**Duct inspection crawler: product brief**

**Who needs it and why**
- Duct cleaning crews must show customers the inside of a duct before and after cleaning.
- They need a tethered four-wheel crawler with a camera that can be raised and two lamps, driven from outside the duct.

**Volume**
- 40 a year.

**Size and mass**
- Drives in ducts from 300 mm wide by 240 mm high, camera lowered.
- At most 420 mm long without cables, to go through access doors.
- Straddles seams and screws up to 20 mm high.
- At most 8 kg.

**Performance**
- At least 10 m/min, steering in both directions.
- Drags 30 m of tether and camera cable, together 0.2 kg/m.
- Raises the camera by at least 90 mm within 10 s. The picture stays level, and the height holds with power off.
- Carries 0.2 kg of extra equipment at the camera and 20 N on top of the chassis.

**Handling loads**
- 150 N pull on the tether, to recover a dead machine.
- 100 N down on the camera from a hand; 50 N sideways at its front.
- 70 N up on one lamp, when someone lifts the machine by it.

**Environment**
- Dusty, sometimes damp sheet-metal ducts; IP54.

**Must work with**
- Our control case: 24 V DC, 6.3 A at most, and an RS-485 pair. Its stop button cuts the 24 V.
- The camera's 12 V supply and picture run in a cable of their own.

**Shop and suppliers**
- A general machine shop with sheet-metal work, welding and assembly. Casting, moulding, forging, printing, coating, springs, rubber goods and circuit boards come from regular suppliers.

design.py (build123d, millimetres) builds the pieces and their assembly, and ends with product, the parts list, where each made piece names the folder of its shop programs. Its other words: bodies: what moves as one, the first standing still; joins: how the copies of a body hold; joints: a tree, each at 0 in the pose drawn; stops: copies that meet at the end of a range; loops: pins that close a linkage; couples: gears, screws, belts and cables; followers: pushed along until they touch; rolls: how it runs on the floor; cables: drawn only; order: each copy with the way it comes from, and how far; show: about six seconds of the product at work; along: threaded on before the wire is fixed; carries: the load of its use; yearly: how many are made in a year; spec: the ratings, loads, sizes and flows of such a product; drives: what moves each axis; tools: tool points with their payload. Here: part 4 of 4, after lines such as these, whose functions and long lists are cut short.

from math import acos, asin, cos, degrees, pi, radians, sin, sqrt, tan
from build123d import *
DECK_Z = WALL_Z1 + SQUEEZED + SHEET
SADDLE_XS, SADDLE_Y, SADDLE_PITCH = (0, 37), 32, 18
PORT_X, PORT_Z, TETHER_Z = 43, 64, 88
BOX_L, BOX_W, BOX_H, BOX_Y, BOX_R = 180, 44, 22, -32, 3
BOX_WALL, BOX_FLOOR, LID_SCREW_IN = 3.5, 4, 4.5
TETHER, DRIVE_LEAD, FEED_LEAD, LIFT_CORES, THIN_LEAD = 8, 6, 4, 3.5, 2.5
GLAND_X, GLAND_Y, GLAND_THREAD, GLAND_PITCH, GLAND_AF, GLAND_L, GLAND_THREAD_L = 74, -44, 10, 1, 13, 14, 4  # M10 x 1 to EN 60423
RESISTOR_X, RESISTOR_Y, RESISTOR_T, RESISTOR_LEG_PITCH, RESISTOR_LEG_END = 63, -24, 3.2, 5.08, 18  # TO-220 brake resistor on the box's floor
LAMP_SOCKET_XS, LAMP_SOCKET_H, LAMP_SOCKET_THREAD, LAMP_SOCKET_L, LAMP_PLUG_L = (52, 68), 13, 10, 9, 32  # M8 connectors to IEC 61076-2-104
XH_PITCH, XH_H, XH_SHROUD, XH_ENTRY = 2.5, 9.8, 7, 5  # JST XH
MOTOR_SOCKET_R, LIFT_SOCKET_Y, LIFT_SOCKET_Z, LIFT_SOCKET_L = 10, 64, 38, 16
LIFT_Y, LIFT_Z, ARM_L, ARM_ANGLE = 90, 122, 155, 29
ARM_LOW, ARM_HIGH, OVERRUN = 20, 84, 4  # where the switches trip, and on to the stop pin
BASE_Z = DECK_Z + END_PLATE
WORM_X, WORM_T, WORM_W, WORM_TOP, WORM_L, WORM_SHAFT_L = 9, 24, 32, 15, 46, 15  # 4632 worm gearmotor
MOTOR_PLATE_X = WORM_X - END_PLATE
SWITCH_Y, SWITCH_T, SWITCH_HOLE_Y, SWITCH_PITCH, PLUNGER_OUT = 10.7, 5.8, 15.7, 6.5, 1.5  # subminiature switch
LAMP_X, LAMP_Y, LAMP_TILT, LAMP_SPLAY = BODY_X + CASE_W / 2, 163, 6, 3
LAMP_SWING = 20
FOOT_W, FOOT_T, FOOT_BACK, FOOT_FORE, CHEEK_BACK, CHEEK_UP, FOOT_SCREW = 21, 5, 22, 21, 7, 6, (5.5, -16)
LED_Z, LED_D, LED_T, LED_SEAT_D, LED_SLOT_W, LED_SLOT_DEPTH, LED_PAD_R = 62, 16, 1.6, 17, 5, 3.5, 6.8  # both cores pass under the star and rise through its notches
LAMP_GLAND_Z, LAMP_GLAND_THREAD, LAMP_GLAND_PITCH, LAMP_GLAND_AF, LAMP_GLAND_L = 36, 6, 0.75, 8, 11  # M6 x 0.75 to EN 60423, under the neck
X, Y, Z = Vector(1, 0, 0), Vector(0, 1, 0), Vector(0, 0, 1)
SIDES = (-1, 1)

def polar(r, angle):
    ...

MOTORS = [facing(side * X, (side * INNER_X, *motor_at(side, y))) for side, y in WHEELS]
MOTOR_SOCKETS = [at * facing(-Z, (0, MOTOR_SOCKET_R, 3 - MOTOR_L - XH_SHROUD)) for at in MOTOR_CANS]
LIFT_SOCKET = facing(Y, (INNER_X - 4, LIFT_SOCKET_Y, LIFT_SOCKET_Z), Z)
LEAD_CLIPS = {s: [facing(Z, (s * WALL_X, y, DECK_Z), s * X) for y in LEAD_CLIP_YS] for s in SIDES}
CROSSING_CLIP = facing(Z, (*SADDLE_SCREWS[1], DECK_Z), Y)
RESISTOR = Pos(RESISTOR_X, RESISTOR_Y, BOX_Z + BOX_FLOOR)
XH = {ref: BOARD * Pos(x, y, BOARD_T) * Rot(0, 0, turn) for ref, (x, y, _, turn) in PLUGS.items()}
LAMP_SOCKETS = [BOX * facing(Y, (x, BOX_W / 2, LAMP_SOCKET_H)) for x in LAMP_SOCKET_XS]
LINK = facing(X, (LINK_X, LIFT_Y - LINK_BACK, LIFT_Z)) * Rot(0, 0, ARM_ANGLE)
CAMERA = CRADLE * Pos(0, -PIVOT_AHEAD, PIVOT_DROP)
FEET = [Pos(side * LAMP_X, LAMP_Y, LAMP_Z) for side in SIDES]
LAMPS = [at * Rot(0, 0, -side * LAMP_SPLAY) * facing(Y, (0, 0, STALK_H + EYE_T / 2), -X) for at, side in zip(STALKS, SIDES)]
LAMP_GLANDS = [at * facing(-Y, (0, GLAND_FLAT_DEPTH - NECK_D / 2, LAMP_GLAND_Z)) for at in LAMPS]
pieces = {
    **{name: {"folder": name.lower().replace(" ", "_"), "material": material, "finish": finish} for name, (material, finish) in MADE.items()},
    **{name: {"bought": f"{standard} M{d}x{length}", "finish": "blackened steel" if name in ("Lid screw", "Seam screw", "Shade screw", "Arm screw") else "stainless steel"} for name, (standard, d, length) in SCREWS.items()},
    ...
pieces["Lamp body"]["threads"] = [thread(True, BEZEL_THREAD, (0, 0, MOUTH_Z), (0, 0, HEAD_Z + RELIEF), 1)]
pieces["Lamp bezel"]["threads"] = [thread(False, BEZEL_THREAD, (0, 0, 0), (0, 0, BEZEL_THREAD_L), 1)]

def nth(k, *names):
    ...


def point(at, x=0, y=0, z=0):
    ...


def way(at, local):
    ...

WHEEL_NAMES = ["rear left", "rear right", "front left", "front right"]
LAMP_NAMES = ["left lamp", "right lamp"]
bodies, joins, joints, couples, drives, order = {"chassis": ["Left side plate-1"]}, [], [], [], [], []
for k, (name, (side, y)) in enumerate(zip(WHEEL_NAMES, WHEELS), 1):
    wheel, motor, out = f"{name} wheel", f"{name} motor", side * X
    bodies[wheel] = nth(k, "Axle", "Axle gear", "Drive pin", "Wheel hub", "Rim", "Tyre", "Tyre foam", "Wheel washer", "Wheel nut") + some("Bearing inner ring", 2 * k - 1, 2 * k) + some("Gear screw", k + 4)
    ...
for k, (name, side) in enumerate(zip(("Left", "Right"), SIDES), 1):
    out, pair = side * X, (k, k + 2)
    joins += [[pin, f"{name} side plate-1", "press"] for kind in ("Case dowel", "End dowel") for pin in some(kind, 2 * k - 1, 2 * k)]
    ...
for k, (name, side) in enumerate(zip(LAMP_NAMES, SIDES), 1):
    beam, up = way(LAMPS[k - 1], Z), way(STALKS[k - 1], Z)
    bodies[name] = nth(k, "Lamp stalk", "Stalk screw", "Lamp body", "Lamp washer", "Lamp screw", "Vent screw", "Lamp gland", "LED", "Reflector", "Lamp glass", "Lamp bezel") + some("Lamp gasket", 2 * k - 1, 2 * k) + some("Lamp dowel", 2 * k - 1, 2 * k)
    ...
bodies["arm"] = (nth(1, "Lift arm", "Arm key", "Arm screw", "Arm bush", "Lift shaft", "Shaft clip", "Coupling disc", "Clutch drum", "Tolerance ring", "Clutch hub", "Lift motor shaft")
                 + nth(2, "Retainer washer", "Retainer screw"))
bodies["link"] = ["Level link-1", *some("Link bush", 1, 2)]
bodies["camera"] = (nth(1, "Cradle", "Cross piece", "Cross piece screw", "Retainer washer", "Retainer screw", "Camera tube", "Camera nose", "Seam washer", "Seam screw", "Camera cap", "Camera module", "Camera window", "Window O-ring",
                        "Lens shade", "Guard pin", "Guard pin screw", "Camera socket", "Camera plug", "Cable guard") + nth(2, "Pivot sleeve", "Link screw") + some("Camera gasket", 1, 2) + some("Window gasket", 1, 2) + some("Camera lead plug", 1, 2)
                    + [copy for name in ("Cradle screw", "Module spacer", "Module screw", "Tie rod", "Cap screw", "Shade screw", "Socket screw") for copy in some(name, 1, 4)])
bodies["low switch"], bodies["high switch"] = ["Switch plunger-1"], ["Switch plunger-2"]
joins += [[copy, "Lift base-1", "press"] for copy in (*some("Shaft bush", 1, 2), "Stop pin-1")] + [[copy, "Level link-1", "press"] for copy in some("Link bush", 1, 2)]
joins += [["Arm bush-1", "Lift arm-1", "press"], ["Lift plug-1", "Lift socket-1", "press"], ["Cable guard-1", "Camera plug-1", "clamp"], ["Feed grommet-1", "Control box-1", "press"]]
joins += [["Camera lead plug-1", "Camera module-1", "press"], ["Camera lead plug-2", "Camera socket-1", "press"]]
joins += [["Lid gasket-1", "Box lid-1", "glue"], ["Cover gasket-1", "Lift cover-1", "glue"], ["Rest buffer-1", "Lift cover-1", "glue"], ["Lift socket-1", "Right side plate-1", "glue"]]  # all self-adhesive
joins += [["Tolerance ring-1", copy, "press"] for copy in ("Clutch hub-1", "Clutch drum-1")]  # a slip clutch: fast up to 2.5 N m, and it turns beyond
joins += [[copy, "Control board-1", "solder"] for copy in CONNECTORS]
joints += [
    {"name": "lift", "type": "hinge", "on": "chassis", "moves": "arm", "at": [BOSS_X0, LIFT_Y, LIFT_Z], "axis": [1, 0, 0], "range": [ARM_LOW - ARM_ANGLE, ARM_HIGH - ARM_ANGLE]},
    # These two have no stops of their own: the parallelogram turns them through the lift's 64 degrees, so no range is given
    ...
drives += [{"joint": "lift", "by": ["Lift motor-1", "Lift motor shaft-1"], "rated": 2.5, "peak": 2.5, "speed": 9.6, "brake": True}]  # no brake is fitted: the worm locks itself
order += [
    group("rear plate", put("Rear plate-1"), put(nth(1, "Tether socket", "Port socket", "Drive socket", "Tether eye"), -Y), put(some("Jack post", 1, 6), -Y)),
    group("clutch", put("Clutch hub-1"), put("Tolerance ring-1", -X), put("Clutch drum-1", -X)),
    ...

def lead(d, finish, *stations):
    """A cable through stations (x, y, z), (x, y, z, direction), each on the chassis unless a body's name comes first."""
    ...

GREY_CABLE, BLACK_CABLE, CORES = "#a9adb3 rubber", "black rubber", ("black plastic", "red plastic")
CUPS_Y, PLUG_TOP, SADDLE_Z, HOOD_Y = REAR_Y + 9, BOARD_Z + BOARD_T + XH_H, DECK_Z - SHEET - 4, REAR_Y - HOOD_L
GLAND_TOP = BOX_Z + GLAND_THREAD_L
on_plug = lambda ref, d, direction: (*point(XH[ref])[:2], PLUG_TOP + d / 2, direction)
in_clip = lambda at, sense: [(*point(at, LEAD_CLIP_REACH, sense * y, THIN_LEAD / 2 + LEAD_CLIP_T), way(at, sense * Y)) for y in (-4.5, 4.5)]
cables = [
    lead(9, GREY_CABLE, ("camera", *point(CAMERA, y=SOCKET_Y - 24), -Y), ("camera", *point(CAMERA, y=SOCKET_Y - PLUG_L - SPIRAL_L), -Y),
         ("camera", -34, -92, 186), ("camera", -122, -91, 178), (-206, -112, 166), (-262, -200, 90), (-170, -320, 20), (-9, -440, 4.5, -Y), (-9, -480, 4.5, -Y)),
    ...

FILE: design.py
for k, (name, side, ref, x) in enumerate(zip(LAMP_NAMES, SIDES, ("J5", "J4"), LAMP_SOCKET_XS)):
    at, socket, grip = LAMPS[k], LAMP_SOCKETS[k], LAMP_GLANDS[k]
    across_deck = [(36, 47, 109, (-1, 0.1, -0.2)), *in_clip(CROSSING_CLIP, 1), (-47, 48, 105.5, -X)] if side < 0 else []
    on_cheek = [(*point(FEET[k], -side * (FOOT_W / 2 - THIN_LEAD / 2 - 0.2), y, CHEEK_UP + up), Y) for y, up in ((-CHEEK_BACK, 1.6), (14, 2.5))]  # between stalk and guard, close to the pivot
    fork = (name, *point(at, z=LED_Z - 8), way(at, Z))
    cables += [
        lead(THIN_LEAD, BLACK_CABLE, on_plug(ref, THIN_LEAD, (1, -0.5, 0)), (30, BOX_Y + 9 - 3 * k, PLUG_TOP + 1.3, X), (x - 9, BOX_Y + 8 - 2 * k, PLUG_TOP - 5, X), (*point(socket, z=-BOX_WALL - 1), Y)),
        lead(THIN_LEAD, BLACK_CABLE, (*point(socket, z=LAMP_SOCKET_L + 12), Y), (*point(socket, z=LAMP_SOCKET_L + LAMP_PLUG_L - 4), Y), *across_deck,
             *[spot for clip in LEAD_CLIPS[side] for spot in in_clip(clip, side)], *on_cheek,
             (name, *point(grip, z=LAMP_GLAND_L), way(grip, -Z)), (name, *point(grip, z=-GLAND_THREAD_L), way(grip, -Z)), (name, *point(at, 0, 3.8, LAMP_GLAND_Z + 8), way(at, Z)), fork),
        *[lead(0.9, finish, fork, (name, *point(at, s * 4, 0, LED_Z - 2.3), way(at, (s, 0, 0.3))), (name, *point(at, s * 7.2, 0, LED_Z + 0.8), way(at, Z)),
               (name, *point(at, *polar(s * LED_PAD_R, 30), LED_Z + LED_T + 0.7), way(at, (-s * 0.4, s, -0.2)))) for s, finish in zip(SIDES, CORES)],
    ]
for n, (s, finish) in enumerate(zip(SIDES, CORES)):
    cup = lambda row: (PORT_X + s * 2, CUPS_Y, PORT_Z + 2.3 * row, Y)
    in_plug = lambda at, way_number: (*point(at, way_number * XH_PITCH, 0, XH_H - XH_SHROUD), way(at, -Z))
    lane = lambda x, y, z: (x + s, y, z, Y)
    behind = lambda way_number: (*point(LIFT_SOCKET, way_number * XH_PITCH, 0, -LIFT_SOCKET_L), Y)
    motor_y = lambda k: point(MOTORS[k])[1]
    to_plug = lambda y, z, way_number: [(-8, SADDLE_Y + y, z, X), (38, SADDLE_Y + y, z, X), (46.8, SADDLE_Y + y, z - 8, -Z), (42 + y, 52, 70), (41 + y, 92, 60), (43, 92, LIFT_SOCKET_Z + 2.5 * way_number + 4), in_plug(LIFT_SOCKET, way_number)]
    cables += [
        lead(1.6, finish, cup(-2), lane(32, -10, 44), lane(32, motor_y(0) - 12, 40), in_plug(MOTOR_SOCKETS[0], s / 2)),
        lead(1.6, finish, cup(-1), lane(38, -10, 50), lane(36, 60, 34), lane(36, motor_y(2) - 14, 40), in_plug(MOTOR_SOCKETS[2], s / 2)),
        lead(1.6, finish, cup(1), (28, -28 + s, 68, -X), (-20, -28 + s, 68, -X), lane(-32, motor_y(1) - 12, 70), in_plug(MOTOR_SOCKETS[1], s / 2)),
        lead(1.6, finish, cup(2), (28, -27 + s, 74, -X), (-26, -27 + s, 74, -X), lane(-40, -10, 75), lane(-40, 140, 75), lane(-34, motor_y(3) - 12, 72), in_plug(MOTOR_SOCKETS[3], s / 2)),
        lead(1.6, finish, cup(0), lane(44, -10, 54), behind(s / 2 - 1.5)),
        lead(1.3, BLACK_CABLE, cup(0.5), lane(46, -10, 57), behind(s / 2 + 1.5)),
        lead(1.6, finish, (WORM_X + WORM_T / 2, LIFT_Y + s * 8.5, LIFT_Z + WORM_TOP - WORM_L - 35, -Z), (8, LIFT_Y + s * 8.5, 46, -X), (-10 + s, 72, 72), (-18 + s, 46, 90), *to_plug(s, SADDLE_Z - 1, s / 2 - 1.5)),
        lead(1.3, BLACK_CABLE, (MOTOR_PLATE_X - SWITCH_T / 2, LIFT_Y + s * (SWITCH_Y + 8.5), LIFT_Z - 5.3, -Z), (-1, LIFT_Y + s * 16, BASE_Z), (-1, LIFT_Y + s * 15, DECK_Z - 4, -Z),
             (-1 + s, LIFT_Y + s * 15 - 8, 90, -Y), (-16 + s, 46, 95), *to_plug(s, SADDLE_Z + 1, s / 2 + 1.5)),
        lead(1.6, finish, (point(XH["J2"])[0], point(XH["J2"])[1] + s, PLUG_TOP + 0.8, X), (GLAND_X - 14, GLAND_Y - 1.8 + s * 0.8, PLUG_TOP, X), (GLAND_X + s * 0.9, GLAND_Y - 1.6, GLAND_TOP, -Z)),
        lead(1.3, finish, (*point(XH["J6"], -s * XH_PITCH, 0, XH_H + 0.7), (1, -0.5, 0)), (-44, -48.6 - s * 0.7, PLUG_TOP + 2.2, X), (36, -48.6 - s * 0.7, PLUG_TOP + 2.2, X),
             (RESISTOR_X - 9 + s * 2.5, -48.6 - s * 0.7, PLUG_TOP - 12, (1, 0, -0.5)), (*point(RESISTOR, s * RESISTOR_LEG_PITCH / 2, -RESISTOR_LEG_END, RESISTOR_T / 2), Y)),
    ]

product = {
    "name": "Duct inspection crawler",
    "yearly": 40,
    "pieces": pieces,
    "bodies": bodies,
    "joins": joins,
    "joints": joints,
    "stops": [{"joint": name, "at": s * LAMP_SWING - LAMP_TILT, "between": nth(k, "Lamp stalk", "Lamp foot")} for k, name in enumerate(LAMP_NAMES, 1) for s in SIDES],
    "loops": [{"between": ["link", "camera"], "at": point(LINK, ARM_L), "axis": [1, 0, 0]}],
    "couples": couples,
    "followers": [{"joint": name, "between": [f"Switch plunger-{k}", "Clutch drum-1"], "toward": -1} for k, name in enumerate(("low switch", "high switch"), 1)],
    "rolls": {"along": [0, 1, 0], "wheels": [[f"{name} wheel", f"Tyre-{k}"] for k, name in enumerate(WHEEL_NAMES, 1)]},
    "drives": drives,
    "tools": [{"on": "Camera nose-1", "at": point(CAMERA), "payload_kg": 0.2}],
    "carries": [{"on": ["Box lid-1"], "newtons": 20}],
    "cables": cables,
    "order": order,
    "show": [
        {"light": True, "seconds": 0.4},
        {"move": {"roll": 250, "lift": ARM_LOW - ARM_ANGLE}, "seconds": 1.6},
        {"move": {"lift": ARM_HIGH - ARM_ANGLE, "left lamp": 12, "right lamp": 12}, "seconds": 2},
        {"move": {"roll": 0, "lift": 0, "left lamp": 0, "right lamp": 0}, "seconds": 2},
    ],
    "spec": {
        "grams": 7000,
        "volts": 24, "watts": 95, "ip": 54,  # watts with every bridge at its limit; 51 in use
        "loads": [{"on": "Tether eye-1", "newtons": 150, "way": [0, -1, 0]},  # hauled out by the tether
                  {"on": "Camera tube-1", "newtons": 100, "way": [0, 0, -1]}, {"on": "Camera nose-1", "newtons": 50, "way": [1, 0, 0]},  # a hand, a knock
                  {"on": "Lamp body-1", "newtons": 70, "way": [0, 0, 1]}],  # picked up by a lamp
    },
}
